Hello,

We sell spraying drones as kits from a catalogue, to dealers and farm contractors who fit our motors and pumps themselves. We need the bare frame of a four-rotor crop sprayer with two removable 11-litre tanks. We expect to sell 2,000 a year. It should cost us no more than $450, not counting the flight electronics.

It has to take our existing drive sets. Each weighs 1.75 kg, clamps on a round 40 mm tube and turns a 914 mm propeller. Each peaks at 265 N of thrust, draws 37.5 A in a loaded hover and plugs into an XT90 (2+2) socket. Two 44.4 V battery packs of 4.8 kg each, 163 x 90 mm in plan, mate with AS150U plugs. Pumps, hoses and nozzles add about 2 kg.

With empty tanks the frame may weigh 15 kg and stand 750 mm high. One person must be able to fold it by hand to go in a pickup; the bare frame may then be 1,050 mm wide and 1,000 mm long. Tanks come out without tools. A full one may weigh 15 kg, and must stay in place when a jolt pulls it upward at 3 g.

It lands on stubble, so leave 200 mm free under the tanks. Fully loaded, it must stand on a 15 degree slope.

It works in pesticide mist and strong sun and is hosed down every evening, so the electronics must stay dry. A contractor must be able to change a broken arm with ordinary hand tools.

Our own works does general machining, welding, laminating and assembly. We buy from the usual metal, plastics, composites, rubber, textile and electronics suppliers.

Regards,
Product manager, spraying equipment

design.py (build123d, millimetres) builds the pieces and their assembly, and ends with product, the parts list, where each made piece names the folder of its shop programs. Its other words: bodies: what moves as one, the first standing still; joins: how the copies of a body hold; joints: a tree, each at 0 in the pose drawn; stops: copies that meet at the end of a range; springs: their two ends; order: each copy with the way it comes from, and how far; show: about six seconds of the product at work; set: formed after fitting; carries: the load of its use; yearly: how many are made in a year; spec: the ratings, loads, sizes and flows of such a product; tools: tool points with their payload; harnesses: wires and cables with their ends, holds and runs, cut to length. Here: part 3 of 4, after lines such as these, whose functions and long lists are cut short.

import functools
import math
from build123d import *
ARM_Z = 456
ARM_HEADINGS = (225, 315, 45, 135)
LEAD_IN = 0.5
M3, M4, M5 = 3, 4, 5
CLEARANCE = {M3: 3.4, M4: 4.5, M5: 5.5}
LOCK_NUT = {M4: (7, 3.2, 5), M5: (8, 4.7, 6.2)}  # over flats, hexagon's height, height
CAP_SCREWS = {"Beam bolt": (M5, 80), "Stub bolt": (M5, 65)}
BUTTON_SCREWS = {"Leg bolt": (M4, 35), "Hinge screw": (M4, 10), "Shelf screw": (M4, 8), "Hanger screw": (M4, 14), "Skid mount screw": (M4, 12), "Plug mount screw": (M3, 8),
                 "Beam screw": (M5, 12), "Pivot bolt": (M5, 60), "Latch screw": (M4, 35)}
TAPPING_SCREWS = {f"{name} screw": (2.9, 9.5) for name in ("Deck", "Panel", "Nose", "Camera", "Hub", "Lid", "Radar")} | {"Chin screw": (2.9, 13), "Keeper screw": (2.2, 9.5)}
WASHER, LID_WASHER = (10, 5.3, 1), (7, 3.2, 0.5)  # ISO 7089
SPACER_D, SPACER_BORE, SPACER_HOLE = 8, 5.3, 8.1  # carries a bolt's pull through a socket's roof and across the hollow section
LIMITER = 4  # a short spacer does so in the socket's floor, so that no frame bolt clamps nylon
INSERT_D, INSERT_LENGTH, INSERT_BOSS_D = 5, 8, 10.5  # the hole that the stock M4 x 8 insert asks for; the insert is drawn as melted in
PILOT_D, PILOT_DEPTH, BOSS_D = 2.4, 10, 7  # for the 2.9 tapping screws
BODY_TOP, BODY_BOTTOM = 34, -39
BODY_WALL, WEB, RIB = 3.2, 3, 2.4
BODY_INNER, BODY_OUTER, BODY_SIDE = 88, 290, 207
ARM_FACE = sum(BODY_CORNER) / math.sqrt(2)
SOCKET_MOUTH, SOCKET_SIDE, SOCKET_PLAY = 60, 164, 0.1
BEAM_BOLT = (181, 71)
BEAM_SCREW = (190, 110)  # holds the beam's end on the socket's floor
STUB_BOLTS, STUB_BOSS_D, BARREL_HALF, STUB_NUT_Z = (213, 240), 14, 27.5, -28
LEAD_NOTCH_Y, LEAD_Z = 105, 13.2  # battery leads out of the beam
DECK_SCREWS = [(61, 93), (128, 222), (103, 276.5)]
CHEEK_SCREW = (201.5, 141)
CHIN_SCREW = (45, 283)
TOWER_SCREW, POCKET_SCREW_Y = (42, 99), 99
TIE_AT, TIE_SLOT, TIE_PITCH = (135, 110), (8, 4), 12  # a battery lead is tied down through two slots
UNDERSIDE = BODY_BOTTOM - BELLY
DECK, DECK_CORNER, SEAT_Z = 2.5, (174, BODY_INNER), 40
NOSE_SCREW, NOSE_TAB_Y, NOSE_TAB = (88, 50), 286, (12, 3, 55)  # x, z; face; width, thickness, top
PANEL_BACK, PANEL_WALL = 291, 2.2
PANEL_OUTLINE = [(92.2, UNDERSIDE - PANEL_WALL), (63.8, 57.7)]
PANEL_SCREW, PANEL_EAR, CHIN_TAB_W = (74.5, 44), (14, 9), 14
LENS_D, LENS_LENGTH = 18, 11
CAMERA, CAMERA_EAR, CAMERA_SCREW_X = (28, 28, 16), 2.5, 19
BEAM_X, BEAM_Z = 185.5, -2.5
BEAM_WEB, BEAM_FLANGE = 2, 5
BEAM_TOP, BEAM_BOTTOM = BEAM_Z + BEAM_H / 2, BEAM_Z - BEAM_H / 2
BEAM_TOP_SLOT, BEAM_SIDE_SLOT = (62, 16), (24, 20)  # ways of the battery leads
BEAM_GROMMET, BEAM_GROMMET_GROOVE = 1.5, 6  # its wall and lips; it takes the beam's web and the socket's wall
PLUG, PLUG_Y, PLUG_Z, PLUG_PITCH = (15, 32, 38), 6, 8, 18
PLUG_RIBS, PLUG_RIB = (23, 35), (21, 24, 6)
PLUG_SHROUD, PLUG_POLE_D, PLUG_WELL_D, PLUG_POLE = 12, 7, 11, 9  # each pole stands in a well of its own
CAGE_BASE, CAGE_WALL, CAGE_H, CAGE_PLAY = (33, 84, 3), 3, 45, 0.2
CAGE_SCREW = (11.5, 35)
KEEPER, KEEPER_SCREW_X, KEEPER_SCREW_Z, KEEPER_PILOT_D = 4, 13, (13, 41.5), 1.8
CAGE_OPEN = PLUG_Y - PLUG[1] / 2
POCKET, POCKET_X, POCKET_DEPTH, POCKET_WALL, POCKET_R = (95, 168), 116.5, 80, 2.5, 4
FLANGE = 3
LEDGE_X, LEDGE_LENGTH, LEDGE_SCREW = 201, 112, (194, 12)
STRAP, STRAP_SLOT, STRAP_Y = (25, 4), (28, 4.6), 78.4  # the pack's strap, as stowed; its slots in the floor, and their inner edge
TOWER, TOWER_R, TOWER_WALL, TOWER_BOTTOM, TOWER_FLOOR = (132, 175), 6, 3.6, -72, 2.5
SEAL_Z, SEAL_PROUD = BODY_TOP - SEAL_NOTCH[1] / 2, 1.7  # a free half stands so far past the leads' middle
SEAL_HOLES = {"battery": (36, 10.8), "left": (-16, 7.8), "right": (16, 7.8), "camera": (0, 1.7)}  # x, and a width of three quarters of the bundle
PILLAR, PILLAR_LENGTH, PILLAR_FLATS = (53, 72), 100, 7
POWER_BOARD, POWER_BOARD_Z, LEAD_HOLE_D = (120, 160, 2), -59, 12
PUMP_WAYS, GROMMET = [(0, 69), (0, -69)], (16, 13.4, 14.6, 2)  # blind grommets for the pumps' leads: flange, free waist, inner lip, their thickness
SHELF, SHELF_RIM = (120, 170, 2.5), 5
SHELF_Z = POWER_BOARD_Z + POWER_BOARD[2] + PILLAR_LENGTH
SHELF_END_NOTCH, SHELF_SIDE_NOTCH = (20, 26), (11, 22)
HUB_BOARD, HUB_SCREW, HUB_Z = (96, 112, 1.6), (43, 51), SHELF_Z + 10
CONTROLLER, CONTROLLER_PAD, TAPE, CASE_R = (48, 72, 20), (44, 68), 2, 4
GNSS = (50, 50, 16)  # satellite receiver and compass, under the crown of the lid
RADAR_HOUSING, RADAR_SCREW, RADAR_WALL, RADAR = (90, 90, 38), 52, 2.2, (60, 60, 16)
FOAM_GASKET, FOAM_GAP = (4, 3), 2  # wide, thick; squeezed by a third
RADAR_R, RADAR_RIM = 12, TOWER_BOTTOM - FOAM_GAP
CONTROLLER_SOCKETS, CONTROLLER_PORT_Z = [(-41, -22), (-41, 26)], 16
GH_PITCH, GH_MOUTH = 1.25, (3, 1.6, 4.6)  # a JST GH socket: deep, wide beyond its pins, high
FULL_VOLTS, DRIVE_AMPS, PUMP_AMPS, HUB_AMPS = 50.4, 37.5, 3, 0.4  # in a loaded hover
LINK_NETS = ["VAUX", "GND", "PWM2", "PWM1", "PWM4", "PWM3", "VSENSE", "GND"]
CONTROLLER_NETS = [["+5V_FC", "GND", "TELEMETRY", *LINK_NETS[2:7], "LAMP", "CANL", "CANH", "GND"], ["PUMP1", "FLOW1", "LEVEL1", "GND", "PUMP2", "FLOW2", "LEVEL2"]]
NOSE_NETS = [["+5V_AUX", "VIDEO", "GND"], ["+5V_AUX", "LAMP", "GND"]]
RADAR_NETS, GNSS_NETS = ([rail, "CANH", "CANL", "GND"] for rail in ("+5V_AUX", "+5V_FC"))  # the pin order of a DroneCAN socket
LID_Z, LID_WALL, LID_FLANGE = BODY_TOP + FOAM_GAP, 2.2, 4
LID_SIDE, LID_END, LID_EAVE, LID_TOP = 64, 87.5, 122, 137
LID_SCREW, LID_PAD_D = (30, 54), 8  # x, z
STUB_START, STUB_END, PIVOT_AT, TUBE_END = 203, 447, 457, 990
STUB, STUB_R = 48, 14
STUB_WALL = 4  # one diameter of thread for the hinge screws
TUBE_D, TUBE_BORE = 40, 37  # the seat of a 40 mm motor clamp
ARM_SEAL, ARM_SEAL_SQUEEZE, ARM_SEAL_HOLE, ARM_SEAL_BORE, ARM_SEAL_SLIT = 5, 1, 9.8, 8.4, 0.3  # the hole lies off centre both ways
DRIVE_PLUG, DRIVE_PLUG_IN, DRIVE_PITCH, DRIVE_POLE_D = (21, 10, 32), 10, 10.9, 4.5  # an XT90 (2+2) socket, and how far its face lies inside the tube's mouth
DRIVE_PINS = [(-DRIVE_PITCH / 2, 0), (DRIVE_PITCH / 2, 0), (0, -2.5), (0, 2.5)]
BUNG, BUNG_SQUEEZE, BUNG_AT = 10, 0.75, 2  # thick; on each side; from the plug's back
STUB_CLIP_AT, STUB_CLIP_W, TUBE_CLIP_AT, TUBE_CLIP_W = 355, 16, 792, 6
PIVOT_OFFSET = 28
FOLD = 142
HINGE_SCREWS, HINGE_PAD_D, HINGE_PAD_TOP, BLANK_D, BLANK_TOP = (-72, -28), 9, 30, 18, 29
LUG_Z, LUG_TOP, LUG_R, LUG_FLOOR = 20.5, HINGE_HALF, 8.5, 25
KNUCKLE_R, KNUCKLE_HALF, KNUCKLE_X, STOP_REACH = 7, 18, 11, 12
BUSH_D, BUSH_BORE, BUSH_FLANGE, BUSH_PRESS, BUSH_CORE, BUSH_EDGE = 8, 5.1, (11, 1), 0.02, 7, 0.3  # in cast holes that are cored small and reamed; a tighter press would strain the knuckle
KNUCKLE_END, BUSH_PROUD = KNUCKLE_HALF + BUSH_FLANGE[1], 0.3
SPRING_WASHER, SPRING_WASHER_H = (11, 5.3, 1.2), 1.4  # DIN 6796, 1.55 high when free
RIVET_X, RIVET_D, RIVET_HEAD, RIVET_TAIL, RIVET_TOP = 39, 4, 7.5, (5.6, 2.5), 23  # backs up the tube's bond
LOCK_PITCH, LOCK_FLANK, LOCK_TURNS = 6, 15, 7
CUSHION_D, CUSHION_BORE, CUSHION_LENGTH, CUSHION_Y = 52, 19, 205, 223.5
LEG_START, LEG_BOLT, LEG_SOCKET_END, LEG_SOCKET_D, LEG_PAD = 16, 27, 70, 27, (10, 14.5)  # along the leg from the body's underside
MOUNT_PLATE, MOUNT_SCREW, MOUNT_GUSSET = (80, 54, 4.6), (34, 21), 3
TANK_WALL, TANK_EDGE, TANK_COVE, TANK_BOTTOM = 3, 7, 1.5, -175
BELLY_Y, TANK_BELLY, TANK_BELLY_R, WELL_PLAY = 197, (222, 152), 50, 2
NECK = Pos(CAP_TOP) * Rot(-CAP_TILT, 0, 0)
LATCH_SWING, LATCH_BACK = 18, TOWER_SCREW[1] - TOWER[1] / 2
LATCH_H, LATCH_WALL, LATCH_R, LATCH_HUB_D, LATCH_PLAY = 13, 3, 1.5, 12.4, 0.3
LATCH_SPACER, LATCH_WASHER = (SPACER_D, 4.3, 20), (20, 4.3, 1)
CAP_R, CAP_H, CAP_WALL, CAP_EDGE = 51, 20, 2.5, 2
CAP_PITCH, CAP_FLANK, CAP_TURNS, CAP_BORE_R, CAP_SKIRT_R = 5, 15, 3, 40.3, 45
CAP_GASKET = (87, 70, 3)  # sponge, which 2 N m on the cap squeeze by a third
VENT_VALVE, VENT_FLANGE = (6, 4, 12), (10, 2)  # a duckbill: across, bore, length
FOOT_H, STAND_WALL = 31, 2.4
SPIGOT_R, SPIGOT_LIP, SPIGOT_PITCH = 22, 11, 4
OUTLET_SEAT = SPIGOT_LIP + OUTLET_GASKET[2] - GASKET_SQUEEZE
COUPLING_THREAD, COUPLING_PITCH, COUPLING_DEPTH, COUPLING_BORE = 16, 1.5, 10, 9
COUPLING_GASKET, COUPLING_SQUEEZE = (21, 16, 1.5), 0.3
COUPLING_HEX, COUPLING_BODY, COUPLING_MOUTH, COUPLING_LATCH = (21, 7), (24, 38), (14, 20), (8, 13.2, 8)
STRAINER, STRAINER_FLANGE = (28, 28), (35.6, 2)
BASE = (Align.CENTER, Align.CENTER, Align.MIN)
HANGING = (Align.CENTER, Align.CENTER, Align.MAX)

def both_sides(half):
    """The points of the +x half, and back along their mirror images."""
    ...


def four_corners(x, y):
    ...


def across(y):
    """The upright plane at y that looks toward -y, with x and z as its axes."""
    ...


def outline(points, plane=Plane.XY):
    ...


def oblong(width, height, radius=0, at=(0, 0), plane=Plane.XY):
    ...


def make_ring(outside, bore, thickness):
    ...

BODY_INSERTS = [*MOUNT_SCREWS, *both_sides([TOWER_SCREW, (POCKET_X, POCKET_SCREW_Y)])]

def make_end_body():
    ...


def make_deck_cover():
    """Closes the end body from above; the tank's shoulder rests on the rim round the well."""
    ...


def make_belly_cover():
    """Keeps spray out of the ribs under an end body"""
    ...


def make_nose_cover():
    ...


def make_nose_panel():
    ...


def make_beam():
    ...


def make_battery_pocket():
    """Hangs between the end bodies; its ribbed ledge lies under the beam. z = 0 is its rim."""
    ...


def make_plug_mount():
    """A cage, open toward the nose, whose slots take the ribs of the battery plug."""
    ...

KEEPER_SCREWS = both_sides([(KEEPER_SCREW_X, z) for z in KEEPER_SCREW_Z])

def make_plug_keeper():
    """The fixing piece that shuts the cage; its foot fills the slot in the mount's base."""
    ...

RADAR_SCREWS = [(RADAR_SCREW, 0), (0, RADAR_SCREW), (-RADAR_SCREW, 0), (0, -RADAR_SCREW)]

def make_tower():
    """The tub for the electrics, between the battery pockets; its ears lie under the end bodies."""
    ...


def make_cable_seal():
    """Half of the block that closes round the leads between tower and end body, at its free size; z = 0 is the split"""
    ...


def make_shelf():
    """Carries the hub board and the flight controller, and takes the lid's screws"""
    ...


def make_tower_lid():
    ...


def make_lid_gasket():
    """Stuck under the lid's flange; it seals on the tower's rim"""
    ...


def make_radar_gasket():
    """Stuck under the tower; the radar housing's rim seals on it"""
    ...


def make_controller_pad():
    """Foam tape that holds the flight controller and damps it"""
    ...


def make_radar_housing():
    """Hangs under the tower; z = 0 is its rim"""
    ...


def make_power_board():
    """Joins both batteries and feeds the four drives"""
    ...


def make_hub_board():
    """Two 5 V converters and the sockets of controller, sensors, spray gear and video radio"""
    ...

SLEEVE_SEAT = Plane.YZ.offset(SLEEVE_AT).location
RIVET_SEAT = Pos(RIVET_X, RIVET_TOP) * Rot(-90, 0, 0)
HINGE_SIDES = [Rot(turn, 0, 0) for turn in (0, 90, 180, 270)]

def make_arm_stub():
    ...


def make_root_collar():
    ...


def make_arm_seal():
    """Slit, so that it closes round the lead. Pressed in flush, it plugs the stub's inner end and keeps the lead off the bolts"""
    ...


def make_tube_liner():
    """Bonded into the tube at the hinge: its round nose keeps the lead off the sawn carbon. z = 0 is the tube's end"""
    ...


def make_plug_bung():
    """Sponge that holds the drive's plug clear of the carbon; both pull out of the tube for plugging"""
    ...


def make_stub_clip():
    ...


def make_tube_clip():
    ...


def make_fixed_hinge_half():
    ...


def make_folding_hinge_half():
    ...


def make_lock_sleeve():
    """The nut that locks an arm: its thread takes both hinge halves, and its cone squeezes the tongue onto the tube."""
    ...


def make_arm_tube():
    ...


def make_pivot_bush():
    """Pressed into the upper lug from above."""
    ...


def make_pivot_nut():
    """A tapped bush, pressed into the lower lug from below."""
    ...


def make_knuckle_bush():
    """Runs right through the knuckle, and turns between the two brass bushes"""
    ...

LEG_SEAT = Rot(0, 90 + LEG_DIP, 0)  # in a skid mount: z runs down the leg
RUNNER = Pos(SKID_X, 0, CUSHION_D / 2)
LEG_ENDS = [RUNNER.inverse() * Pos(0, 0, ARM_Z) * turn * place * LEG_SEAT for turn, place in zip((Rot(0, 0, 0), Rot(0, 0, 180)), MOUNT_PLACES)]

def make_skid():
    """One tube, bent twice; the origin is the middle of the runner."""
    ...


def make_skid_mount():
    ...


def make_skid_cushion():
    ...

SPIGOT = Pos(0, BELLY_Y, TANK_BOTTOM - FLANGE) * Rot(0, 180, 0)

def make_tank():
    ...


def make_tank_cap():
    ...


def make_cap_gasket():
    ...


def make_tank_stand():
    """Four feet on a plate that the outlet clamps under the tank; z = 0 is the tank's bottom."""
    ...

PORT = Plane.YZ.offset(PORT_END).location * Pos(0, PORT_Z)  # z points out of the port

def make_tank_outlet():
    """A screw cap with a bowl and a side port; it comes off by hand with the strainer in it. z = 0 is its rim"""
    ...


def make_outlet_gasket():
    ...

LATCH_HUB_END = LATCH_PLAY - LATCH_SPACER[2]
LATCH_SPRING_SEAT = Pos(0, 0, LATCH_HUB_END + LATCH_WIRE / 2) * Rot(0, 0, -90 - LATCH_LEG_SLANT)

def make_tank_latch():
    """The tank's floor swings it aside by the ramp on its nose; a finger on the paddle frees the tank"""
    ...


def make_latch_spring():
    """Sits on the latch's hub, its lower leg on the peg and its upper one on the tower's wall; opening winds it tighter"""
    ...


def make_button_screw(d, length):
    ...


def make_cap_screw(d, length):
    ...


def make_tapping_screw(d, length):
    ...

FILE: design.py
def make_nut(d, flats, hexagon, height=0):
    with BuildPart() as nut:
        with BuildSketch():
            RegularPolygon(flats / 2, 6, major_radius=False)
        extrude(amount=hexagon)
        if height:
            Cylinder(0.47 * flats, height, align=BASE)
            fillet(nut.edges().sort_by(Axis.Z)[-1], LEAD_IN)
        Hole(d / 2)
    return nut.part


def make_insert():
    with BuildPart() as insert:
        Cylinder(INSERT_D / 2, INSERT_LENGTH, align=HANGING)
        Hole(M4 / 2)
    return insert.part


def make_pillar():
    with BuildPart() as pillar:
        with BuildSketch():
            RegularPolygon(PILLAR_FLATS / 2, 6, major_radius=False)
        extrude(amount=PILLAR_LENGTH)
        Cylinder(M4 / 2, INSERT_LENGTH, align=HANGING)
        with Locations((0, 0, PILLAR_LENGTH)):
            Hole(M4 / 2, PILOT_DEPTH)
    return pillar.part

def make_battery_plug():
    with BuildPart() as plug:
        extrude(oblong(*PLUG[:2], 3), amount=PLUG[2])
        with Locations([(0, 0, z - PLUG_Z) for z in PLUG_RIBS]):
            Box(*PLUG_RIB)
        with Locations((0, 0, PLUG[2] - PLUG_SHROUD)):
            with GridLocations(0, PLUG_PITCH, 1, 2):
                Cylinder(PLUG_WELL_D / 2, PLUG_SHROUD, align=BASE, mode=Mode.SUBTRACT)
                Cylinder(PLUG_POLE_D / 2, PLUG_POLE, align=BASE)
            with GridLocations(4, 3, 2, 2):
                Cylinder(0.8, PLUG_SHROUD, align=BASE, mode=Mode.SUBTRACT)
    return plug.part


def make_drive_plug():
    """The live half of the pair, so its contacts are shrouded sockets; z = 0 is its back."""
    with BuildPart() as plug:
        extrude(oblong(*DRIVE_PLUG[:2], 3), amount=DRIVE_PLUG[2])
        with Locations((0, 0, DRIVE_PLUG[2])):
            for pins, d in ((DRIVE_PINS[:2], DRIVE_POLE_D), (DRIVE_PINS[2:], 1)):
                with Locations(pins):
                    Hole(d / 2, PLUG_SHROUD)
    return plug.part


def make_nose_unit():
    """Camera or status lamp: a sealed box with two ears and a lens, looking along z."""
    with BuildPart() as unit:
        Cylinder(LENS_D / 2, CAMERA[2] + LENS_LENGTH, align=BASE)
        fillet(unit.edges().sort_by(Axis.Z)[-1], 2.5)
        extrude(oblong(*CAMERA[:2], 3), amount=CAMERA[2])
        with BuildSketch():
            SlotCenterToCenter(2 * CAMERA_SCREW_X, 8)
            with GridLocations(2 * CAMERA_SCREW_X, 0, 2, 1):
                Circle(CLEARANCE[M3] / 2, mode=Mode.SUBTRACT)
        extrude(amount=CAMERA_EAR)
    return unit.part


def make_case(width, length, height):
    with BuildPart() as case:
        extrude(oblong(width, length, CASE_R), amount=height)
    return case.part


def make_flight_controller():
    with BuildPart() as controller:
        add(make_case(*CONTROLLER))
        depth, margin, height = GH_MOUTH
        for (_, y), nets in zip(CONTROLLER_SOCKETS, CONTROLLER_NETS):
            with Locations((-CONTROLLER[0] / 2, y, CONTROLLER_PORT_Z)):
                Box(depth, len(nets) * GH_PITCH + margin, height, align=(Align.MIN, Align.CENTER, Align.CENTER), mode=Mode.SUBTRACT)
    return controller.part


def make_coupling():
    """Self-sealing socket with a thumb latch; its plug comes on the pump's 12 mm hose. z = 0 is its shoulder."""
    d, length = COUPLING_BODY
    with BuildPart() as coupling:
        with BuildSketch():
            RegularPolygon(COUPLING_HEX[0] / 2, 6, major_radius=False)
        extrude(amount=COUPLING_HEX[1])
        Cylinder(COUPLING_THREAD / 2, COUPLING_DEPTH, align=HANGING)
        with Locations((0, 0, length)):
            Cylinder(d / 2, length - COUPLING_HEX[1], align=HANGING)
            Box(*COUPLING_LATCH, rotation=(0, 0, 90), align=(Align.CENTER, Align.MIN, Align.MAX))
            Hole(COUPLING_MOUTH[0] / 2, COUPLING_MOUTH[1])
        Hole(COUPLING_BORE / 2)
    return coupling.part


def make_strainer():
    """A basket whose brim lies on the outlet's seat, gripped in the gasket."""
    d, height = STRAINER
    with BuildPart() as strainer:
        Cylinder(d / 2, height, align=BASE)
        Cylinder(STRAINER_FLANGE[0] / 2, STRAINER_FLANGE[1], align=BASE)
        Cylinder(d / 2 - 1, height - 1, align=BASE, mode=Mode.SUBTRACT)
        with Locations((0, 0, STRAINER_FLANGE[1] + 1)), PolarLocations(d / 2, 16):
            Box(4, 1.5, height - 6, align=BASE, mode=Mode.SUBTRACT)
    return strainer.part


def make_battery_strap():
    """Wound round the floor while the pocket is empty; in use it runs up both ends of the pack and over its top. z = 0 is the floor's middle"""
    width, thickness = STRAP
    with BuildPart() as strap:
        with BuildSketch(Plane.YZ):
            RectangleRounded(2 * (STRAP_Y + thickness), POCKET_WALL + 2 * thickness, thickness)
            Rectangle(2 * STRAP_Y, POCKET_WALL, mode=Mode.SUBTRACT)
        extrude(amount=width / 2, both=True)
    return strap.part


def make_beam_grommet():
    """An oval grommet along z; z = 0 is the start of its groove."""
    with BuildPart() as grommet:
        for z, grow, length in ((-BEAM_GROMMET, BEAM_GROMMET, BEAM_GROMMET), (0, 0, BEAM_GROMMET_GROOVE), (BEAM_GROMMET_GROOVE, BEAM_GROMMET / 2, BEAM_GROMMET)):
            with BuildSketch(Plane.XY.offset(z)):
                SlotOverall(*(size + 2 * grow for size in BEAM_SIDE_SLOT))
                SlotOverall(*(size - 2 * BEAM_GROMMET for size in BEAM_SIDE_SLOT), mode=Mode.SUBTRACT)
            extrude(amount=length)
    return grommet.part


def make_vent_valve():
    """Lets air into the tank and no liquid out; z = 0 is the face of its flange."""
    d, bore, length = VENT_VALVE
    with BuildPart() as valve:
        Cylinder(d / 2, length, align=HANGING)
        extrude(outline(both_sides([(d, 0), (d / 2 + LEAD_IN, -length / 2), (LEAD_IN, -length)]), Plane.XZ), amount=d, both=True, mode=Mode.INTERSECT)
        Cylinder(VENT_FLANGE[0] / 2, VENT_FLANGE[1], align=HANGING)
        Hole(bore / 2, length / 2)
        Box(0.2, bore - 1, length, align=HANGING, mode=Mode.SUBTRACT)
    return valve.part


def make_blind_grommet():
    flange, waist, lip, thickness = GROMMET
    with BuildPart() as grommet:
        Cylinder(flange / 2, thickness, align=HANGING)
        Cylinder(waist / 2, TOWER_FLOOR, align=BASE)
        with Locations((0, 0, TOWER_FLOOR)):
            Cone(lip / 2, LEAD_HOLE_D / 2 - LEAD_IN, thickness, align=BASE)
    return grommet.part


def make_spring_washer():
    outside, bore, thickness = SPRING_WASHER
    with BuildPart() as washer:
        with BuildSketch(Plane.XZ):
            Polygon((outside / 2, 0), (outside / 2, thickness), (bore / 2, SPRING_WASHER_H), (bore / 2, SPRING_WASHER_H - thickness), align=None)
        revolve(axis=Axis.Z)
    return washer.part


def make_tube_rivet():
    """A countersunk blind rivet as set; z = 0 is the top of its head."""
    grip, (tail_d, tail) = RIVET_TOP - math.sqrt(TUBE_BORE ** 2 - RIVET_TAIL[0] ** 2) / 2, RIVET_TAIL
    with BuildPart() as rivet:
        Cone(RIVET_D / 2, RIVET_HEAD / 2, (RIVET_HEAD - RIVET_D) / 2 * math.tan(math.radians(30)), align=HANGING)
        Cylinder(RIVET_D / 2, grip, align=HANGING)
        with Locations((0, 0, -grip)):
            Cylinder(tail_d / 2, tail, align=HANGING)
        fillet(rivet.edges().sort_by(Axis.Z)[0], tail / 2)
        Hole(RIVET_D / 4, grip)
    return rivet.part


# ---------------------------------------------------------------- places

OVER = Rot(180, 0, 0)
ALONG_X = Rot(0, 90, 0)
CENTRE = Pos(0, 0, ARM_Z)
HALF_TURNS = [Rot(0, 0, 180), Rot(0, 0, 0)]
ENDS = [CENTRE * turn for turn in HALF_TURNS]  # nose, tail; for what lies at the sides: -x, +x
ARMS = [CENTRE * Rot(0, 0, heading) for heading in ARM_HEADINGS]
FOLD_SIDES = (-1, 1, -1, 1)  # each arm folds toward the craft's flank
HINGES = [arm * Pos(PIVOT_AT, 0) * Rot(90 - 90 * side, 0, 0) for arm, side in zip(ARMS, FOLD_SIDES)]
PIVOTS = [arm * Pos(PIVOT_AT, side * PIVOT_OFFSET) for arm, side in zip(ARMS, FOLD_SIDES)]
ARM_SEALS = [arm * Pos(STUB_START, 0) * Rot(45 - 45 * side, 0, 0) * Plane.YZ.location for arm, side in zip(ARMS, FOLD_SIDES)]
DRIVE_PLUGS = [arm * Plane.YZ.offset(TUBE_END - DRIVE_PLUG_IN - DRIVE_PLUG[2]).location for arm in ARMS]
SKIDS = [turn * RUNNER for turn in HALF_TURNS]
LEGS = [skid * end for skid in SKIDS for end in LEG_ENDS]
MOUNTS = [leg * LEG_SEAT.inverse() for leg in LEGS]
LEG_BOLTS = [leg * Pos(0, 0, LEG_BOLT) * Rot(turn, 0, 0) for leg, turn in zip(LEGS, (-90, 90) * 2)]
CAGES = [CENTRE * Pos(x, 0, BEAM_TOP) for x in (-BEAM_X, BEAM_X)]
FRONTS = [end * Pos(0, BODY_OUTER) * Rot(-90, 0, 0) for end in ENDS]
OUTWARD = Rot(90, 0, 0)  # a screw that points from the tank toward the nose
FLOORS = [end * Pos(0, BELLY_Y, TANK_BOTTOM) for end in ENDS]
OUTLETS = [end * SPIGOT for end in ENDS]
PORTS = [outlet * PORT for outlet in OUTLETS]
LATCHES = [end * Pos(-TOWER_SCREW[0], TOWER_SCREW[1], UNDERSIDE - FLANGE - LATCH_PLAY) for end in ENDS]  # on the side of the tank's coupling
HANGER_SCREWS = [*four_corners(*TOWER_SCREW)[::2], *four_corners(POCKET_X, POCKET_SCREW_Y), *four_corners(*LEDGE_SCREW)]
SEAL_Y = BODY_INNER - 0.1
SPACERS = {"Beam spacer": BODY_TOP - BEAM_BOTTOM - BEAM_FLANGE, "Stub spacer": BARREL_HALF + STUB / 2 - STUB_WALL, "Floor spacer": LIMITER}
FLOOR_SPACERS = [*(CENTRE * Pos(*at, BODY_BOTTOM) for at in four_corners(*BEAM_SCREW)), *(arm * Pos(x, 0, STUB_NUT_Z) for arm in ARMS for x in STUB_BOLTS)]
BEAM_WASHERS = [(BEAM_BOLT, BODY_TOP), (BEAM_BOLT, BEAM_BOTTOM - WASHER[2]), (BEAM_SCREW, BODY_BOTTOM - WASHER[2])]
PIVOT_GRIP = LUG_TOP + BUSH_PROUD + BUSH_FLANGE[1]
GNSS_Z = LID_TOP - LID_WALL - GNSS[2]
CONTROLLER_Z = HUB_Z + HUB_BOARD[2] + TAPE
RADAR_Z = RADAR_RIM - RADAR_HOUSING[2] + RADAR_WALL


def point(place, x=0, y=0, z=0):
    return tuple((place * Pos(x, y, z)).position)


def way(place, x, y, z):
    return tuple((place * Pos(x, y, z)).position - place.position)


if __name__ == "__main__":
    end_body, deck_cover, belly_cover, beam = make_end_body(), make_deck_cover(), make_belly_cover(), make_beam()
    nose_cover, nose_panel, nose_unit = make_nose_cover(), make_nose_panel(), make_nose_unit()
    battery_pocket, battery_plug, plug_mount, plug_keeper = make_battery_pocket(), make_battery_plug(), make_plug_mount(), make_plug_keeper()
    arm_stub, root_collar, stub_clip, tube_clip, arm_tube = make_arm_stub(), make_root_collar(), make_stub_clip(), make_tube_clip(), make_arm_tube()
    fixed_half, folding_half, lock_sleeve, pivot_bush = make_fixed_hinge_half(), make_folding_hinge_half(), make_lock_sleeve(), make_pivot_bush()
    skid, skid_mount, skid_cushion = make_skid(), make_skid_mount(), make_skid_cushion()
    tank, tank_cap, cap_gasket, vent_valve, tank_stand = make_tank(), make_tank_cap(), make_cap_gasket(), make_vent_valve(), make_tank_stand()
    tank_outlet, outlet_gasket, coupling, strainer = make_tank_outlet(), make_outlet_gasket(), make_coupling(), make_strainer()
    cable_seal, arm_seal, pillar, insert, grommet = make_cable_seal(), make_arm_seal(), make_pillar(), make_insert(), make_blind_grommet()
    knuckle_bush, spring_washer, tube_rivet, coupling_gasket = make_knuckle_bush(), make_spring_washer(), make_tube_rivet(), make_ring(*COUPLING_GASKET)
    tube_liner, drive_plug, plug_bung, battery_strap, beam_grommet = make_tube_liner(), make_drive_plug(), make_plug_bung(), make_battery_strap(), make_beam_grommet()
    tank_latch, latch_spring, latch_spacer, latch_washer = make_tank_latch(), make_latch_spring(), make_ring(*LATCH_SPACER), make_ring(*LATCH_WASHER)
    washer, lid_washer = make_ring(*WASHER), make_ring(*LID_WASHER)
    beam_spacer, stub_spacer, floor_spacer = (make_ring(SPACER_D, SPACER_BORE, length) for length in SPACERS.values())
    nut_m4, nut_m5, pivot_nut = make_nut(M4, *LOCK_NUT[M4]), make_nut(M5, *LOCK_NUT[M5]), make_pivot_nut()
    screw = {name: make(*size) for make, sizes in ((make_cap_screw, CAP_SCREWS), (make_button_screw, BUTTON_SCREWS), (make_tapping_screw, TAPPING_SCREWS))
             for name, size in sizes.items()}

    assembly = Compound(children=[
        *[end * end_body for end in ENDS],  # End body
        *[end * Pos(*at, UNDERSIDE + INSERT_LENGTH) * insert for end in ENDS for at in BODY_INSERTS],  # Insert
        *[end * Pos(BEAM_X, 0, BEAM_Z) * beam for end in ENDS],  # Beam
        *[CENTRE * Pos(*at, BEAM_BOTTOM + BEAM_FLANGE) * beam_spacer for at in sorted(four_corners(*BEAM_BOLT))],  # Beam spacer
        *[CENTRE * Pos(*at, z) * washer for spot, z in BEAM_WASHERS for at in four_corners(*spot)],  # Beam washer
        *[CENTRE * Pos(*at, BODY_TOP + WASHER[2]) * screw["Beam bolt"] for at in four_corners(*BEAM_BOLT)],  # Beam bolt
        *[CENTRE * Pos(*at, BEAM_BOTTOM - WASHER[2]) * OVER * nut_m5 for at in four_corners(*BEAM_BOLT)],  # Beam nut
        *[place * floor_spacer for place in FLOOR_SPACERS],  # Floor spacer
        *[CENTRE * Pos(*at, BODY_BOTTOM - WASHER[2]) * OVER * screw["Beam screw"] for at in four_corners(*BEAM_SCREW)],  # Beam screw
        *[end * Plane.YZ.offset(SOCKET_SIDE).location * Pos(LEAD_NOTCH_Y, LEAD_Z) * beam_grommet for end in ENDS],  # Beam grommet
        *[end * belly_cover for end in ENDS],  # Belly cover
        *[end * deck_cover for end in ENDS],  # Deck cover
        *[end * Pos(*at, BODY_TOP + DECK) * screw["Deck screw"] for end in ENDS for at in both_sides([*DECK_SCREWS, CHEEK_SCREW])],  # Deck screw
        *[end * nose_cover for end in ENDS],  # Nose cover
        *[end * nose_panel for end in ENDS],  # Nose panel
        *[end * Pos(x, PANEL_BACK, z) * OUTWARD * screw["Panel screw"] for end in ENDS for x, z in both_sides([PANEL_SCREW])],  # Panel screw
        *[end * Pos(x, NOSE_TAB_Y + 0.15, z) * OUTWARD * screw["Nose screw"] for end in ENDS for x, z in both_sides([NOSE_SCREW])],  # Nose screw
        *[end * Pos(*at, PANEL_OUTLINE[0][1] + 0.08) * OVER * screw["Chin screw"] for end in ENDS for at in both_sides([CHIN_SCREW])],  # Chin screw
        FRONTS[0] * nose_unit,  # Camera-1
        FRONTS[1] * nose_unit,  # Status lamp-1
        *[front * Pos(x, 0, CAMERA_EAR) * screw["Camera screw"] for front in FRONTS for x in (CAMERA_SCREW_X, -CAMERA_SCREW_X)],  # Camera screw
        *[end * Pos(POCKET_X, 0, UNDERSIDE) * battery_pocket for end in ENDS],  # Battery pocket
        *[end * Pos(POCKET_X, 0, UNDERSIDE - POCKET_DEPTH + POCKET_WALL / 2) * battery_strap for end in ENDS],  # Battery strap
        *[CENTRE * Pos(*at, UNDERSIDE - FLANGE) * OVER * screw["Hanger screw"] for at in HANGER_SCREWS],  # Hanger screw
        *[cage * plug_mount for cage in CAGES],  # Plug mount
        *[cage * Pos(0, PLUG_Y, PLUG_Z) * battery_plug for cage in CAGES],  # Battery plug
        *[cage * across(CAGE_OPEN).location * plug_keeper for cage in CAGES],  # Plug keeper
        *[cage * across(CAGE_OPEN - KEEPER).location * Pos(at) * screw["Keeper screw"] for cage in CAGES for at in KEEPER_SCREWS],  # Keeper screw
        *[cage * Pos(*at, CAGE_BASE[2]) * screw["Plug mount screw"] for cage in CAGES for at in four_corners(*CAGE_SCREW)],  # Plug mount screw
        CENTRE * make_tower(),  # Tower-1
        *[CENTRE * Pos(*at, POWER_BOARD_Z) * insert for at in four_corners(*PILLAR)],  # Tower insert
        *[CENTRE * Pos(*at, TOWER_BOTTOM) * grommet for at in PUMP_WAYS],  # Blind grommet
        CENTRE * Pos(0, 0, POWER_BOARD_Z) * make_power_board(),  # Power board-1
        *[CENTRE * Pos(*at, POWER_BOARD_Z + POWER_BOARD[2]) * pillar for at in four_corners(*PILLAR)],  # Pillar
        *[end * Pos(0, SEAL_Y, SEAL_Z) * way * Pos(0, 0, SEAL_PROUD) * cable_seal for way in (Rot(0, 0, 0), OVER) for end in ENDS],  # Cable seal
        CENTRE * Pos(0, 0, SHELF_Z) * make_shelf(),  # Shelf-1
        *[CENTRE * Pos(*at, SHELF_Z + SHELF[2]) * screw["Shelf screw"] for at in four_corners(*PILLAR)],  # Shelf screw
        CENTRE * Pos(0, 0, HUB_Z) * make_hub_board(),  # Hub board-1
        *[CENTRE * Pos(*at, HUB_Z + HUB_BOARD[2]) * screw["Hub screw"] for at in four_corners(*HUB_SCREW)],  # Hub screw
        CENTRE * Pos(0, 0, CONTROLLER_Z - TAPE) * make_controller_pad(),  # Controller pad-1
        CENTRE * Pos(0, 0, CONTROLLER_Z) * make_flight_controller(),  # Flight controller-1
        CENTRE * Pos(0, 0, LID_Z - FOAM_GASKET[1]) * make_lid_gasket(),  # Lid gasket-1
        CENTRE * make_tower_lid(),  # Tower lid-1
        CENTRE * Pos(0, 0, GNSS_Z) * make_case(*GNSS),  # Satellite receiver-1
        *[end * Pos(x, -LID_END - LEAD_IN, z) * OUTWARD * lid_washer for end in ENDS[::-1] for x, z in both_sides([LID_SCREW])],  # Lid washer
        *[end * Pos(x, -LID_END - LEAD_IN - LID_WASHER[2], z) * OUTWARD * screw["Lid screw"] for end in ENDS[::-1] for x, z in both_sides([LID_SCREW])],  # Lid screw
        CENTRE * Pos(0, 0, TOWER_BOTTOM - FOAM_GASKET[1]) * make_radar_gasket(),  # Radar gasket-1
        CENTRE * Pos(0, 0, RADAR_RIM) * make_radar_housing(),  # Radar housing-1
        CENTRE * Pos(0, 0, RADAR_Z) * make_case(*RADAR),  # Radar-1
        *[CENTRE * Pos(*at, RADAR_RIM - RADAR_WALL) * OVER * screw["Radar screw"] for at in RADAR_SCREWS],  # Radar screw
        *[arm * Pos(STUB_START, 0) * arm_stub for arm in ARMS],  # Arm stub
        *[place * arm_seal for place in ARM_SEALS],  # Arm seal
        *[arm * Pos(x, 0, STUB_WALL - STUB / 2) * stub_spacer for arm in ARMS for x in STUB_BOLTS],  # Stub spacer
        *[arm * Pos(x, 0, BARREL_HALF) * washer for arm in ARMS for x in STUB_BOLTS],  # Stub washer
        *[arm * Pos(x, 0, BARREL_HALF + WASHER[2]) * screw["Stub bolt"] for arm in ARMS for x in STUB_BOLTS],  # Stub bolt
        *[arm * Pos(x, 0, STUB_NUT_Z) * OVER * nut_m5 for arm in ARMS for x in STUB_BOLTS],  # Stub nut
        *[arm * Pos(ARM_FACE, 0) * root_collar for arm in ARMS],  # Root collar
        *[arm * Pos(STUB_CLIP_AT, 0) * stub_clip for arm in ARMS],  # Stub clip
        *[hinge * fixed_half for hinge in HINGES],  # Fixed hinge half
        *[arm * side * Pos(PIVOT_AT + x, 0, HINGE_PAD_TOP) * screw["Hinge screw"] for arm in ARMS for side in HINGE_SIDES for x in HINGE_SCREWS],  # Hinge screw
        *[hinge * folding_half for hinge in HINGES],  # Folding hinge half
        *[pivot * Pos(0, 0, LUG_TOP + BUSH_PROUD) * OVER * pivot_bush for pivot in PIVOTS],  # Pivot bush
        *[pivot * Pos(0, 0, KNUCKLE_HALF) * OVER * knuckle_bush for pivot in PIVOTS],  # Knuckle bush
        *[pivot * Pos(0, 0, PIVOT_GRIP) * spring_washer for pivot in PIVOTS],  # Spring washer
        *[pivot * Pos(0, 0, PIVOT_GRIP + SPRING_WASHER_H) * screw["Pivot bolt"] for pivot in PIVOTS],  # Pivot bolt
        *[pivot * Pos(0, 0, -LUG_TOP) * pivot_nut for pivot in PIVOTS],  # Pivot nut
        *[hinge * SLEEVE_SEAT * lock_sleeve for hinge in HINGES],  # Lock sleeve
        *[hinge * ALONG_X * arm_tube for hinge in HINGES],  # Arm tube
        *[hinge * RIVET_SEAT * tube_rivet for hinge in HINGES],  # Tube rivet
        *[hinge * ALONG_X * tube_liner for hinge in HINGES],  # Tube liner
        *[place * drive_plug for place in DRIVE_PLUGS],  # Drive plug
        *[place * Pos(0, 0, BUNG_AT) * plug_bung for place in DRIVE_PLUGS],  # Plug bung
        *[arm * Pos(TUBE_CLIP_AT, 0) * tube_clip for arm in ARMS],  # Tube clip
        *[place * skid for place in SKIDS],  # Skid
        *[place * turn * Pos(0, CUSHION_Y + CUSHION_LENGTH / 2) * OUTWARD * skid_cushion for place in SKIDS for turn in HALF_TURNS],  # Skid cushion
        *[mount * skid_mount for mount in MOUNTS],  # Skid mount
        *[bolt * Pos(0, 0, LEG_PAD[1]) * screw["Leg bolt"] for bolt in LEG_BOLTS],  # Leg bolt
        *[bolt * OVER * Pos(0, 0, LEG_PAD[1]) * nut_m4 for bolt in LEG_BOLTS],  # Leg nut
        *[mount * Pos(*at, 0.2 - MOUNT_PLATE[2]) * OVER * screw["Skid mount screw"] for mount in MOUNTS for at in four_corners(*MOUNT_SCREW)],  # Skid mount screw
        *[end * tank for end in ENDS],  # Tank
        *[floor * tank_stand for floor in FLOORS],  # Tank stand
        *[outlet * Pos(0, 0, OUTLET_SEAT) * OVER * outlet_gasket for outlet in OUTLETS],  # Outlet gasket
        *[outlet * tank_outlet for outlet in OUTLETS],  # Tank outlet
        *[port * Pos(0, 0, -COUPLING_SQUEEZE) * coupling_gasket for port in PORTS],  # Coupling gasket
        *[port * Pos(0, 0, COUPLING_GASKET[2] - COUPLING_SQUEEZE) * coupling for port in PORTS],  # Coupling
        *[outlet * Pos(0, 0, OUTLET_SEAT) * OVER * strainer for outlet in OUTLETS],  # Strainer
        *[end * NECK * tank_cap for end in ENDS],  # Tank cap
        *[end * NECK * Pos(0, 0, -CAP_WALL - CAP_GASKET[2]) * cap_gasket for end in ENDS],  # Cap gasket
        *[end * NECK * Pos(0, 0, -CAP_WALL) * vent_valve for end in ENDS],  # Vent valve
        *[latch * tank_latch for latch in LATCHES],  # Tank latch
        *[latch * LATCH_SPRING_SEAT * latch_spring for latch in LATCHES],  # Latch spring
        *[latch * Pos(0, 0, LATCH_HUB_END) * latch_spacer for latch in LATCHES],  # Latch spacer
        *[latch * Pos(0, 0, LATCH_HUB_END) * OVER * latch_washer for latch in LATCHES],  # Latch washer
        *[latch * Pos(0, 0, LATCH_HUB_END - LATCH_WASHER[2]) * OVER * screw["Latch screw"] for latch in LATCHES],  # Latch screw
    ])


# ---------------------------------------------------------------- wiring
# VBAT: a matched pair of 12S packs in parallel, 44.4 V (50.4 V full), from the AS150U plugs to the power board. Pulling both plugs cuts everything.
# Each gives 78 A in a spraying hover with full tanks, 36 A with empty ones, and 108 A for the seconds of a 1.25 g climb; terminals and board bear that without end.
# At the flight controller's cap, 1.4 times the thrust of a loaded hover, each gives 127 A.
# The packs (sold apart) bring their own protection; the frame has no fuse in the way to the rotors, where it would drop the craft.
# Each rotor drive (sold apart, with its own controller) takes 37.5 A and its throttle line from the XT90 (2+2) in the mouth of its tube.
# VPUMP: VBAT behind a 7 A fuse for each of two XT30. The brushless pumps (sold apart, with their own controllers) run only on a command:
# each takes it from a spray socket of the hub board, which also reads a flow meter and a level switch. Their leads come in by the blind grommets.
# VAUX: VBAT behind a 2 A fuse, by the link to the hub board's two 100 V converters, and to the socket of the video radio (sold with the handset).
# +5V_FC: 1 A, for the flight controller and the satellite receiver (CAN).
# +5V_AUX: 1 A, for the camera (video), the status lamp (one data line), the radar (CAN) and the spray sensors.

BATTERY_AMPS = 2 * DRIVE_AMPS + PUMP_AMPS
CHANNEL_Y, CHANNEL_LOW, CHANNEL_HIGH = 108, 9, 28
LEAD_X = BEAM_X + 7.5  # the battery leads pass beside the beam's bolts
COIL_R, COIL_STEP, COIL_END = 12, 50, 500  # an arm lead lies in a long coil, which gives the slack for folding and for drawing its plug out
HUB_TOP = HUB_Z + HUB_BOARD[2]
COLOURS = {"GND": "black", "VAUX": "red", "+5V_FC": "red", "+5V_AUX": "red", "VIDEO": "yellow", "CANH": "yellow", "CANL": "green", "VSENSE": "blue"}


def points(place, *spots):
    return [point(place, *spot) for spot in spots]


def socket(board, ref, **more):
    return {"board": f"{board} board-1", "ref": ref} | more


def in_seal(k, hole):
    return {"by": f"Cable seal-{k + 1}", "at": point(ENDS[k], SEAL_HOLES[hole][0], SEAL_Y, SEAL_Z), "along": way(ENDS[k], 0, 1, 0)}


def pin_to_pin(nets, a, b, size, amps):
    return [[net, f"{a}.{pin}", f"{b}.{pin}", f"{size} silicone {COLOURS.get(net, 'white')}", amps if COLOURS.get(net) in ("red", "black") else 0.01]
            for pin, net in enumerate(nets, 1)]


def battery_lead(k):
    end, cage = ENDS[k], CAGES[k]
    poles = {str(pin): point(cage, 0, PLUG_Y + side * PLUG_PITCH / 2, PLUG_Z) for pin, side in ((1, -1), (2, 1))}
    through_beam = points(end, (LEAD_X - 3, 35, CHANNEL_LOW), (LEAD_X, BEAM_BOLT[1], LEAD_Z), (SOCKET_SIDE, LEAD_NOTCH_Y, LEAD_Z))
    return {"name": f"Battery lead {k + 1}", "after": "Cable seal-1",
            "ends": {"plug": {"on": f"Battery plug-{k + 1}", "by": "lead", "at": point(cage, 0, PLUG_Y, PLUG_Z), "out": (0, 0, -1), "pins": poles},
                     "board": socket("Power", f"J{k + 1}")},
            "holds": {"tie": {"tie": f"End body-{k + 1}", "at": point(end, *TIE_AT, CHANNEL_LOW), "along": (1, 0, 0)}, "seal": in_seal(k, "battery")},
            "runs": [{"via": ["plug", (178, 168)[k], *through_beam, "tie"], "cover": "braid"}, ["tie", 115, point(end, 60, CHANNEL_Y, CHANNEL_LOW), "seal", 72, "board"]],
            "wires": [[net, f"plug.{pin}", f"board.{pin}", f"AWG6 silicone {colour}", BATTERY_AMPS] for pin, net, colour in ((1, "GND", "black"), (2, "VBAT", "red"))]}

def arm_lead(k):
    end, side = ENDS[k // 2], 1 - 2 * (k % 2)
    z = CHANNEL_HIGH if side > 0 else CHANNEL_LOW
    coil = [(COIL_STEP * step, COIL_R * math.cos(step * math.pi / 2), COIL_R * math.sin(step * math.pi / 2)) for step in range(-3, COIL_END // COIL_STEP)]
    channel = points(end, (side * 38, CHANNEL_Y, z), (side * 85, CHANNEL_Y, z))
    label = f"labelled M{k + 1}, and reaches only its own socket"
    pins = {str(pin): point(DRIVE_PLUGS[k], *at) for pin, at in enumerate(DRIVE_PINS, 1)}
    in_tower = {"after": "Cable seal-1"}  # the lead is drawn into its arm on the bench
    return {"name": f"Arm lead {k + 1}", "after": f"@drive plug {k + 1}",
            "ends": {"power": socket("Power", f"J{k + 3}", keyed=label) | in_tower, "signal": socket("Power", f"J{k + 7}", keyed=label) | in_tower,
                     "drive": {"on": f"Drive plug-{k + 1}", "by": "solder", "at": point(DRIVE_PLUGS[k]), "out": way(ARMS[k], -1, 0, 0), "pins": pins}},
            "holds": {"seal": in_seal(k // 2, "right" if side > 0 else "left") | in_tower,
                      "root": {"by": f"Arm seal-{k + 1}", "at": point(ARM_SEALS[k], ARM_SEAL_HOLE, ARM_SEAL_HOLE, ARM_SEAL / 2), "along": way(ARMS[k], 1, 0, 0),
                               "after": f"Arm seal-{k + 1}"}},
            "runs": [["power", 66, "seal"], ["signal", 100, "seal"], ["seal", 166, *channel, "root"], {"via": ["root", 810, *points(HINGES[k], *coil), "drive"], "cover": "braid"}],
            "wires": [["GND", "power.1", "drive.1", "AWG10 silicone black", DRIVE_AMPS], ["VBAT", "power.2", "drive.2", "AWG10 silicone red", DRIVE_AMPS],
                      [f"PWM{k + 1}", "signal.1", "drive.3", "AWG26 silicone white", 0.01], ["GND", "signal.2", "drive.4", "AWG26 silicone black", 0.01]]}


def nose_lead(k):
    end, unit = ENDS[k], ("Camera", "Status lamp")[k]
    beside_well, z = TANK_BELLY[0] / 2 + WELL_PLAY + BODY_WALL + 1.2, CHANNEL_HIGH + 2
    to_flank = points(end, (0, BODY_OUTER - 1, z), (-12, BODY_OUTER - 7, z), (-65, BODY_OUTER - 8, z), (-103, 265, z))
    to_seal = points(end, (-103, 129, z), (-62, CHANNEL_Y + 3, z), (-14, CHANNEL_Y, z))
    to_hub = points(end, (0, SHELF[1] / 2 - 14, SHELF_Z), (0, HUB_BOARD[1] / 2 + 2, HUB_TOP + 20))
    return {"name": f"{unit} lead", "after": "Cable seal-1",
            "ends": {"unit": {"on": f"{unit}-1", "by": "lead", "at": point(end, 0, BODY_OUTER + CAMERA[2] / 2, CAMERA[1] / 2), "out": (0, 0, 1), "row": (1, 0, 0)},
                     "hub": socket("Hub", f"J{k + 3}", after="Hub board-1", keyed="reaches only the socket at its own end")},
            "holds": {"seal": in_seal(k, "camera"),
                      "tape": {"by": "tape", "on": f"End body-{k + 1}", "at": point(end, -beside_well, BELLY_Y, CHANNEL_HIGH), "along": (0, 1, 0)}},
            "runs": [{"via": ["unit", 208, *to_flank, "tape", 198, *to_seal, "seal", 90, *to_hub, "hub"], "cover": "twisted"}],
            "wires": pin_to_pin(NOSE_NETS[k], "hub", "unit", "AWG26", 0.2)}


def tower_leads():
    notch_x = (SHELF[0] - SHELF_SIDE_NOTCH[0]) / 2 + 1
    radar_way = points(CENTRE, (0, 0, POWER_BOARD_Z + 15), (-notch_x, 0, SHELF_Z - 10), (-notch_x, 0, HUB_TOP + 12))
    return [
        {"name": "Radar lead", "after": "Cable seal-1",
         "ends": {"radar": {"on": "Radar-1", "by": "lead", "at": point(CENTRE, 0, 0, RADAR_Z + RADAR[2]), "out": (0, 0, 1), "row": (0, 1, 0)},
                  "hub": socket("Hub", "J5", after="Hub board-1")},
         "runs": [{"via": ["radar", 205, *radar_way, "hub"], "cover": "twisted"}], "wires": pin_to_pin(RADAR_NETS, "hub", "radar", "AWG26", 0.4)},
        {"name": "Link", "after": "Cable seal-1",
         "ends": {"power": socket("Power", "J11"), "hub": socket("Hub", "J1", after="Hub board-1")},
         "runs": [["power", 145, *points(CENTRE, (notch_x, 0, SHELF_Z - 10), (notch_x, 0, HUB_TOP + 15)), "hub"]], "wires": pin_to_pin(LINK_NETS, "power", "hub", "AWG24", HUB_AMPS)},
        {"name": "Satellite lead", "after": "Flight controller-1",
         "ends": {"unit": {"on": "Satellite receiver-1", "by": "lead", "at": point(CENTRE, 0, GNSS[1] / 2, GNSS_Z + GNSS[2] / 4), "out": (0, 1, 0), "row": (1, 0, 0)},
                  "hub": socket("Hub", "J9", keyed="either CAN socket serves")},
         "runs": [{"via": ["unit", 170, *points(CENTRE, (-20, 65, GNSS_Z - 10), (-45, 45, GNSS_Z - 10)), "hub"], "cover": "twisted"}],
         "wires": pin_to_pin(GNSS_NETS, "hub", "unit", "AWG26", 0.15)}]


def controller_lead(k):
    nets, port = CONTROLLER_NETS[k], point(CENTRE, -CONTROLLER[0] / 2, CONTROLLER_SOCKETS[k][1], CONTROLLER_Z + CONTROLLER_PORT_Z)
    return {"name": ("Controller lead", "Spray lead")[k], "after": "Flight controller-1",
            "ends": {"hub": socket("Hub", ("J2", "J6")[k]),
                     "controller": {"on": "Flight controller-1", "by": f"JST GH {len(nets)}", "at": port, "out": (-1, 0, 0), "row": (0, 1, 0)}},
            "runs": [["hub", 20, "controller"]], "wires": pin_to_pin(nets, "hub", "controller", "AWG26", (0.6, 0.05)[k])}


def harnesses():
    return [*map(battery_lead, range(2)), *map(arm_lead, range(4)), *map(nose_lead, range(2)), *tower_leads(), *map(controller_lead, range(2))]


# ---------------------------------------------------------------- product

UP, DOWN = (0, 0, 1), (0, 0, -1)
TANK_LIFT = SEAT_Z - TANK_BOTTOM + FOOT_H
END_NAMES = ("front", "rear")
ARM_NAMES = ("front right", "front left", "rear left", "rear right")


def copies(piece, count, batch=0):
    """The names of count copies; with batch, of the next so many."""
    return [f"{piece}-{batch * count + k + 1}" for k in range(count)]


def put(names, side=None, travel=None, **more):
    return {"put": [names] if isinstance(names, str) else names} | ({"from": side, "travel": travel} if side else {}) | more


def arm_steps(k):
    arm, hinge, n = ARMS[k], HINGES[k], k + 1
    out, back, flank = way(arm, 1, 0, 0), way(arm, -1, 0, 0), way(hinge, 0, 1, 0)
    return [
        {"group": f"outer arm {n}", "steps": [
            put(f"Folding hinge half-{n}"), put(f"Knuckle bush-{n}", UP, 55),
            put(f"Arm tube-{n}", out, 80), put(f"Tube rivet-{n}", flank, 20), put(f"Tube liner-{n}", back, 25)]},
        {"group": f"drive plug {n}", "steps": [put(f"Drive plug-{n}"), put(f"Plug bung-{n}", out, 35)]},
        {"group": f"arm {n}", "steps": [
            put(f"Fixed hinge half-{n}"),
            put(f"Pivot nut-{n}", DOWN, 15),
            put(f"Arm stub-{n}", back, 80),
            *[put(copies("Hinge screw", 2, 4 * k + j), way(arm * side, *UP), 20) for j, side in enumerate(HINGE_SIDES)],
            put(f"Stub clip-{n}", back, 180), put(f"Root collar-{n}", back, 90),
            put(f"@outer arm {n}", out, 70), put(f"Pivot bush-{n}", UP, 15), put(f"Spring washer-{n}", UP, 10), put(f"Pivot bolt-{n}", UP, 70),
            put(f"Lock sleeve-{n}", path=[way(arm, LOCK_TURNS * LOCK_PITCH, 0, 0), way(arm, 490, 0, 0)], lead=LOCK_PITCH, at=point(hinge)),
            put(f"Tube clip-{n}", out, 210), put(f"@drive plug {n}", out, 50), put(f"Arm seal-{n}", back, 10)]},
        put(f"@arm {n}", out, 90)]


def skid_steps(k):
    steps = [put(f"Skid-{k + 1}"), *[put(cushion, along=f"Skid-{k + 1}") for cushion in copies("Skid cushion", 2, k)]]
    for j in (2 * k, 2 * k + 1):
        steps += [put(f"Skid mount-{j + 1}", way(LEGS[j], *DOWN), 70), put(f"Leg bolt-{j + 1}", way(LEG_BOLTS[j], *UP), 50),
                  put(f"Leg nut-{j + 1}", way(LEG_BOLTS[j], *DOWN), 20)]
    return [{"group": f"skid {k + 1}", "steps": steps}, put(f"@skid {k + 1}", DOWN, 100), put(copies("Skid mount screw", 8, k), DOWN, 70)]


def plug_steps(k):
    n, front = k + 1, (0, -1, 0)
    return [{"group": f"plug {n}", "steps": [put(f"Plug mount-{n}"), put(f"Battery plug-{n}", front, 70), put(f"Plug keeper-{n}", front, 40),
                                             put(copies("Keeper screw", 4, k), front, 45)]},
            put(f"@plug {n}", UP, 20), put(copies("Plug mount screw", 4, k), UP, 55)]


def nose_steps(k):
    n, out, back = k + 1, way(ENDS[k], 0, 1, 0), way(ENDS[k], 0, -1, 0)
    return [{"group": f"nose {n}", "steps": [put(f"Nose cover-{n}"), put(f"Nose panel-{n}", back, 125), put(copies("Panel screw", 2, k), back, 80)]},
            put(f"@nose {n}", out, 100), put(copies("Nose screw", 2, k), path=[way(ENDS[k], 0, -60, 0), (0, 0, 100)]),
            put(copies("Chin screw", 2, k), DOWN, 20)]


def tank_steps(k):
    n, end = k + 1, ENDS[k]
    port = way(PORTS[k], *UP)
    return [
        {"group": f"cap {n}", "steps": [put(f"Tank cap-{n}"), put([f"Cap gasket-{n}", f"Vent valve-{n}"], way(end * NECK, *DOWN), 25)]},
        {"group": f"outlet {n}", "steps": [put(f"Tank outlet-{n}"), put(f"Outlet gasket-{n}", UP, 20), put(f"Strainer-{n}", UP, 20)]},
        {"group": f"tank {n}", "steps": [
            put(f"Tank-{n}"), put(f"Tank stand-{n}", DOWN, 25), put(f"@outlet {n}", DOWN, 32, lead=SPIGOT_PITCH, at=point(OUTLETS[k])),
            put(f"Coupling gasket-{n}", port, 70), put(f"Coupling-{n}", port, 80), put(f"@cap {n}", way(end * NECK, *UP), 36, lead=CAP_PITCH, at=point(end * NECK))]},
        put(f"@tank {n}", UP, 350)]


def order():
    return [
        *[{"group": f"end {k + 1}", "steps": [put(f"End body-{k + 1}"), put(copies("Insert", len(BODY_INSERTS), k), DOWN, 12)]} for k in range(2)],
        put("@end 1"), *[put(group, (0, 1, 0), 70) for group in ("Beam-1", "Beam-2", "@end 2")], put(copies("Beam spacer", 4), UP, 70),
        put(copies("Beam washer", 4), UP, 10), put(copies("Beam bolt", 4), UP, 85), put(copies("Beam washer", 4, 1), DOWN, 15), put(copies("Beam nut", 4), DOWN, 15),
        put(copies("Floor spacer", 4), DOWN, 15), put(copies("Beam washer", 4, 2), DOWN, 15), put(copies("Beam screw", 4), DOWN, 20),
        *[put(f"Beam grommet-{k + 1}", path=[way(end, -15, 0, 0), (0, 0, 40)]) for k, end in enumerate(ENDS)],
        *[step for k in range(4) for step in arm_steps(k)],
        put(copies("Stub spacer", 8), UP, 65), put(copies("Floor spacer", 12)[4:], DOWN, 20),
        put(copies("Stub washer", 8), UP, 15), put(copies("Stub bolt", 8), UP, 75), put(copies("Stub nut", 8), DOWN, 20), put(copies("Belly cover", 2), DOWN, 15),
        {"group": "radar", "steps": [put("Radar housing-1"), put("Radar-1", UP, 40)]},
        {"group": "tower", "steps": [put("Tower-1"), put(copies("Tower insert", 4), UP, 105), put(copies("Blind grommet", 2), DOWN, 15),
                                     put("Radar gasket-1", DOWN, 15), put("Power board-1", UP, 100), put(copies("Pillar", 4), UP, 105)]},
        put("@tower", DOWN, 95), put(copies("Battery pocket", 2), DOWN, 45), put(copies("Hanger screw", len(HANGER_SCREWS)), DOWN, 95),
        *[put(copies(piece, 2), DOWN, 95) for piece in ("Tank latch", "Latch spacer", "Latch spring", "Latch washer", "Latch screw")],
        put(copies("Battery strap", 2), in_place="threaded"),
        put("@radar", DOWN, 55), put(copies("Radar screw", 4), DOWN, 60), *plug_steps(0), *plug_steps(1),
        put("Camera-1", (0, -1, 0), 10), put(copies("Camera screw", 2), (0, -1, 0), 35),
        put("Status lamp-1", (0, 1, 0), 10), put(copies("Camera screw", 2, 1), (0, 1, 0), 35),
        put(copies("Cable seal", 2), UP, 45), put(copies("Cable seal", 2, 1), UP, 30),
        put("Shelf-1", UP, 10), put(copies("Shelf screw", 4), UP, 25), put("Hub board-1", UP, 10), put(copies("Hub screw", 4), UP, 25),
        put("Controller pad-1", UP, 20), put("Flight controller-1", UP, 20),
        *skid_steps(0), *skid_steps(1),
        put(copies("Deck cover", 2), UP, 50), put(copies("Deck screw", 16), UP, 70),
        {"group": "lid", "steps": [put("Tower lid-1"), put("Lid gasket-1", DOWN, 15), put("Satellite receiver-1", DOWN, 105)]}, put("@lid", UP, 60),
        *[put(copies(piece, 2, k), way(ENDS[k], 0, 1, 0), 15) for k in range(2) for piece in ("Lid washer", "Lid screw")],
        *nose_steps(0), *nose_steps(1), *tank_steps(0), *tank_steps(1)]


def bodies():
    moving = {}
    for k, name in enumerate(ARM_NAMES):
        moving[f"{name} arm"] = [f"{piece}-{k + 1}" for piece in ("Folding hinge half", "Arm tube", "Tube rivet", "Tube clip", "Knuckle bush", "Tube liner", "Drive plug", "Plug bung")]
        moving[f"{name} sleeve"] = [f"Lock sleeve-{k + 1}"]
    for k, name in enumerate(END_NAMES):
        moving[f"{name} tank"] = [f"{piece}-{k + 1}" for piece in ("Tank", "Tank stand", "Tank outlet", "Outlet gasket", "Coupling gasket", "Coupling", "Strainer")]
        moving[f"{name} cap"] = [f"{piece}-{k + 1}" for piece in ("Tank cap", "Cap gasket", "Vent valve")]
        moving[f"{name} latch"] = [f"Tank latch-{k + 1}"]
    return {"frame": ["End body-1"]} | moving


def joints():
    found = []
    for k, name in enumerate(ARM_NAMES):
        found += [
            {"name": f"{name} fold", "type": "hinge", "on": "frame", "moves": f"{name} arm", "at": point(PIVOTS[k]), "axis": (0, 0, FOLD_SIDES[k]),
             "range": [0, FOLD], "after": {f"{name} lock": 360 * LOCK_TURNS}, "holds_by": [f"Pivot bush-{k + 1}", f"Knuckle bush-{k + 1}"]},
            {"name": f"{name} lock", "type": "screw", "on": f"{name} arm", "moves": f"{name} sleeve", "at": point(HINGES[k]), "axis": way(ARMS[k], 1, 0, 0),
             "pitch": LOCK_PITCH, "range": [0, 360 * LOCK_TURNS], "comes_out": True}]  # three turns in the thread, then it slides off the tongue
    for k, (end, name) in enumerate(zip(ENDS, END_NAMES)):
        found += [
            {"name": f"{name} tank latch", "type": "hinge", "on": "frame", "moves": f"{name} latch", "at": point(LATCHES[k]), "axis": DOWN, "range": [0, LATCH_SWING]},
            {"name": f"{name} tank lift", "type": "slide", "on": "frame", "moves": f"{name} tank", "at": point(end, 0, BELLY_Y, 0), "axis": UP,
             "range": [0, TANK_LIFT], "comes_out": True, "after": {f"{name} tank latch": LATCH_SWING}, "holds_by": [f"Tank latch-{k + 1}", f"Tank-{k + 1}"]},
            {"name": f"{name} cap turn", "type": "screw", "on": f"{name} tank", "moves": f"{name} cap", "at": point(end * NECK), "axis": way(end * NECK, *UP),
             "pitch": CAP_PITCH, "range": [0, 360 * CAP_TURNS], "comes_out": True}]  # the last half turn is a plain lift
    return found


def made(material, finish, *names):
    return {name: {"folder": name.lower().replace(" ", "_"), "material": material, "finish": finish} for name in names}


def rubber(name, grams):
    return {"bought": name, "material": "rubber EPDM", "finish": "black rubber", "grams": grams}


def stainless(name, grams):
    return {"bought": name, "material": "stainless steel 304", "finish": "stainless steel", "grams": grams}


def thread(male, d, pitch, z0, z1):
    return {"male": male, "d": d, "pitch": pitch, "from": [0, 0, z0], "to": [0, 0, z1]}


BLACK, ORANGE, COATED = "#2a2a2c plastic", "#f5821f plastic", "#353537 paint"
FOLDED = dict(zip((f"{name} fold" for name in ARM_NAMES), (FOLD, FOLD, 270 - FOLD, 270 - FOLD)))  # the arms of one flank lie side by side
UNLOCKED = {f"{name} lock": 360 * LOCK_TURNS for name in ARM_NAMES}
UNLATCHED = {f"{name} tank latch": LATCH_SWING for name in END_NAMES}
LIFTED = {f"{name} tank lift": TANK_LIFT for name in END_NAMES}
OPENED = {f"{name} cap turn": 360 * CAP_TURNS for name in END_NAMES}

product = {
    "name": "Twin-tank agricultural spraying quadcopter frame",
    "yearly": 2000,
    "pieces": {
        **made("PA6-GF30", BLACK, "End body", "Deck cover", "Belly cover", "Battery pocket", "Shelf", "Lock sleeve", "Skid mount", "Tank latch"),
        **made("aluminium A360", COATED, "Fixed hinge half", "Folding hinge half"),  # die-cast; the coat parts them from the carbon tube
        **made("PA6-GF30 V0", BLACK, "Tower", "Plug mount", "Plug keeper"),
        **made("ASA", ORANGE, "Nose cover", "Tower lid"),
        **made("ASA", "#19191b plastic", "Nose panel", "Radar housing"),
        **made("HDPE", "#ececee plastic", "Tank"),
        **made("PP", "#48484a plastic", "Tank cap", "Tank stand", "Tank outlet"),
        **made("aluminium 6061-T6", COATED, "Beam", "Arm stub", "Skid"),
        **made("brass C360", "brass", "Pivot bush", "Pivot nut"),
        **made("stainless steel 303", "stainless steel", "Knuckle bush"),
        **made("stainless spring steel 301", "stainless steel", "Latch spring"),
        **made("PA6", BLACK, "Tube liner"),
        **made("rubber EPDM", "black rubber", "Root collar", "Stub clip", "Tube clip", "Arm seal", "Outlet gasket"),
        **made("foam", "black rubber", "Skid cushion", "Lid gasket", "Radar gasket", "Cap gasket", "Cable seal", "Plug bung"),  # closed-cell EPDM sponge
        **made("foam", "black rubber", "Controller pad"),  # double-sided acrylic foam tape
        **made("FR4", "black plastic", "Power board", "Hub board"),
        "Arm tube": {"bought": "roll-wrapped 3K carbon fibre tube 40 x 37 x 533, with one rivet hole", "material": "carbon fibre", "finish": "#2f2f31 plastic", "grams": 150},
        "Battery plug": {"bought": "AS150U anti-spark battery connector with leads, 500 V, 75 A without end and 150 A peak", "material": "PA6", "finish": "#f0a020 plastic", "grams": 32},
        "Drive plug": {"bought": "XT90 (2+2) female connector with two signal pins, 500 V, 45 A without end and 90 A peak", "material": "PA6", "finish": "black plastic", "grams": 8},
        "Battery strap": {"bought": "hook-and-loop battery strap 25 x 900", "material": "fabric", "finish": "black fabric", "grams": 18},
        "Satellite receiver": {"bought": "GNSS receiver with antenna and compass, CAN, 5 V 0.75 W", "material": "PC", "finish": "dark grey plastic", "grams": 36},
        "Flight controller": {"bought": "sprayer flight controller with inertial unit and receiver, 5 V 3 W", "finish": "dark grey paint", "grams": 87},
        "Camera": {"bought": "sealed FPV camera 28 x 28, 5 V 1 W", "finish": "#2b3a28 plastic", "grams": 22},
        "Status lamp": {"bought": "sealed LED status lamp 28 x 28, 5 V 1 W", "finish": "dark grey plastic", "grams": 16},
        "Radar": {"bought": "24 GHz terrain radar module, CAN, 5 V 2 W", "material": "PC", "finish": "dark grey plastic", "grams": 70},
        "Pillar": {"bought": "hex spacer M4 x 100, male and female", "material": "aluminium 6061-T6", "finish": "aluminium", "grams": 11,
                   "threads": [thread(True, M4, 0.7, 0, -INSERT_LENGTH), thread(False, M4, 0.7, PILLAR_LENGTH, PILLAR_LENGTH - PILOT_DEPTH)]},
        "Coupling": {"bought": "self-sealing quick coupling with thumb latch, M16 x 1.5, for 12 mm hose", "material": "acetal (POM)", "finish": "dark grey plastic", "grams": 18,
                     "threads": [thread(True, COUPLING_THREAD, COUPLING_PITCH, 0, -COUPLING_DEPTH)]},
        "Strainer": {"bought": "hat strainer 28 x 28, 50 mesh", "material": "PP", "finish": "grey plastic", "grams": 4},
        "Beam grommet": rubber("oval grommet for a 24 x 20 hole in a 6 mm wall", 1.5),
        "Vent valve": rubber("flanged duckbill valve 10 x 12, opens at 5 mbar", 0.3),
        "Coupling gasket": rubber("flat sealing ring 16 x 21 x 1.5", 0.3),
        "Blind grommet": rubber("blind membrane grommet for a 12 mm hole in a 2.5 mm wall", 1),
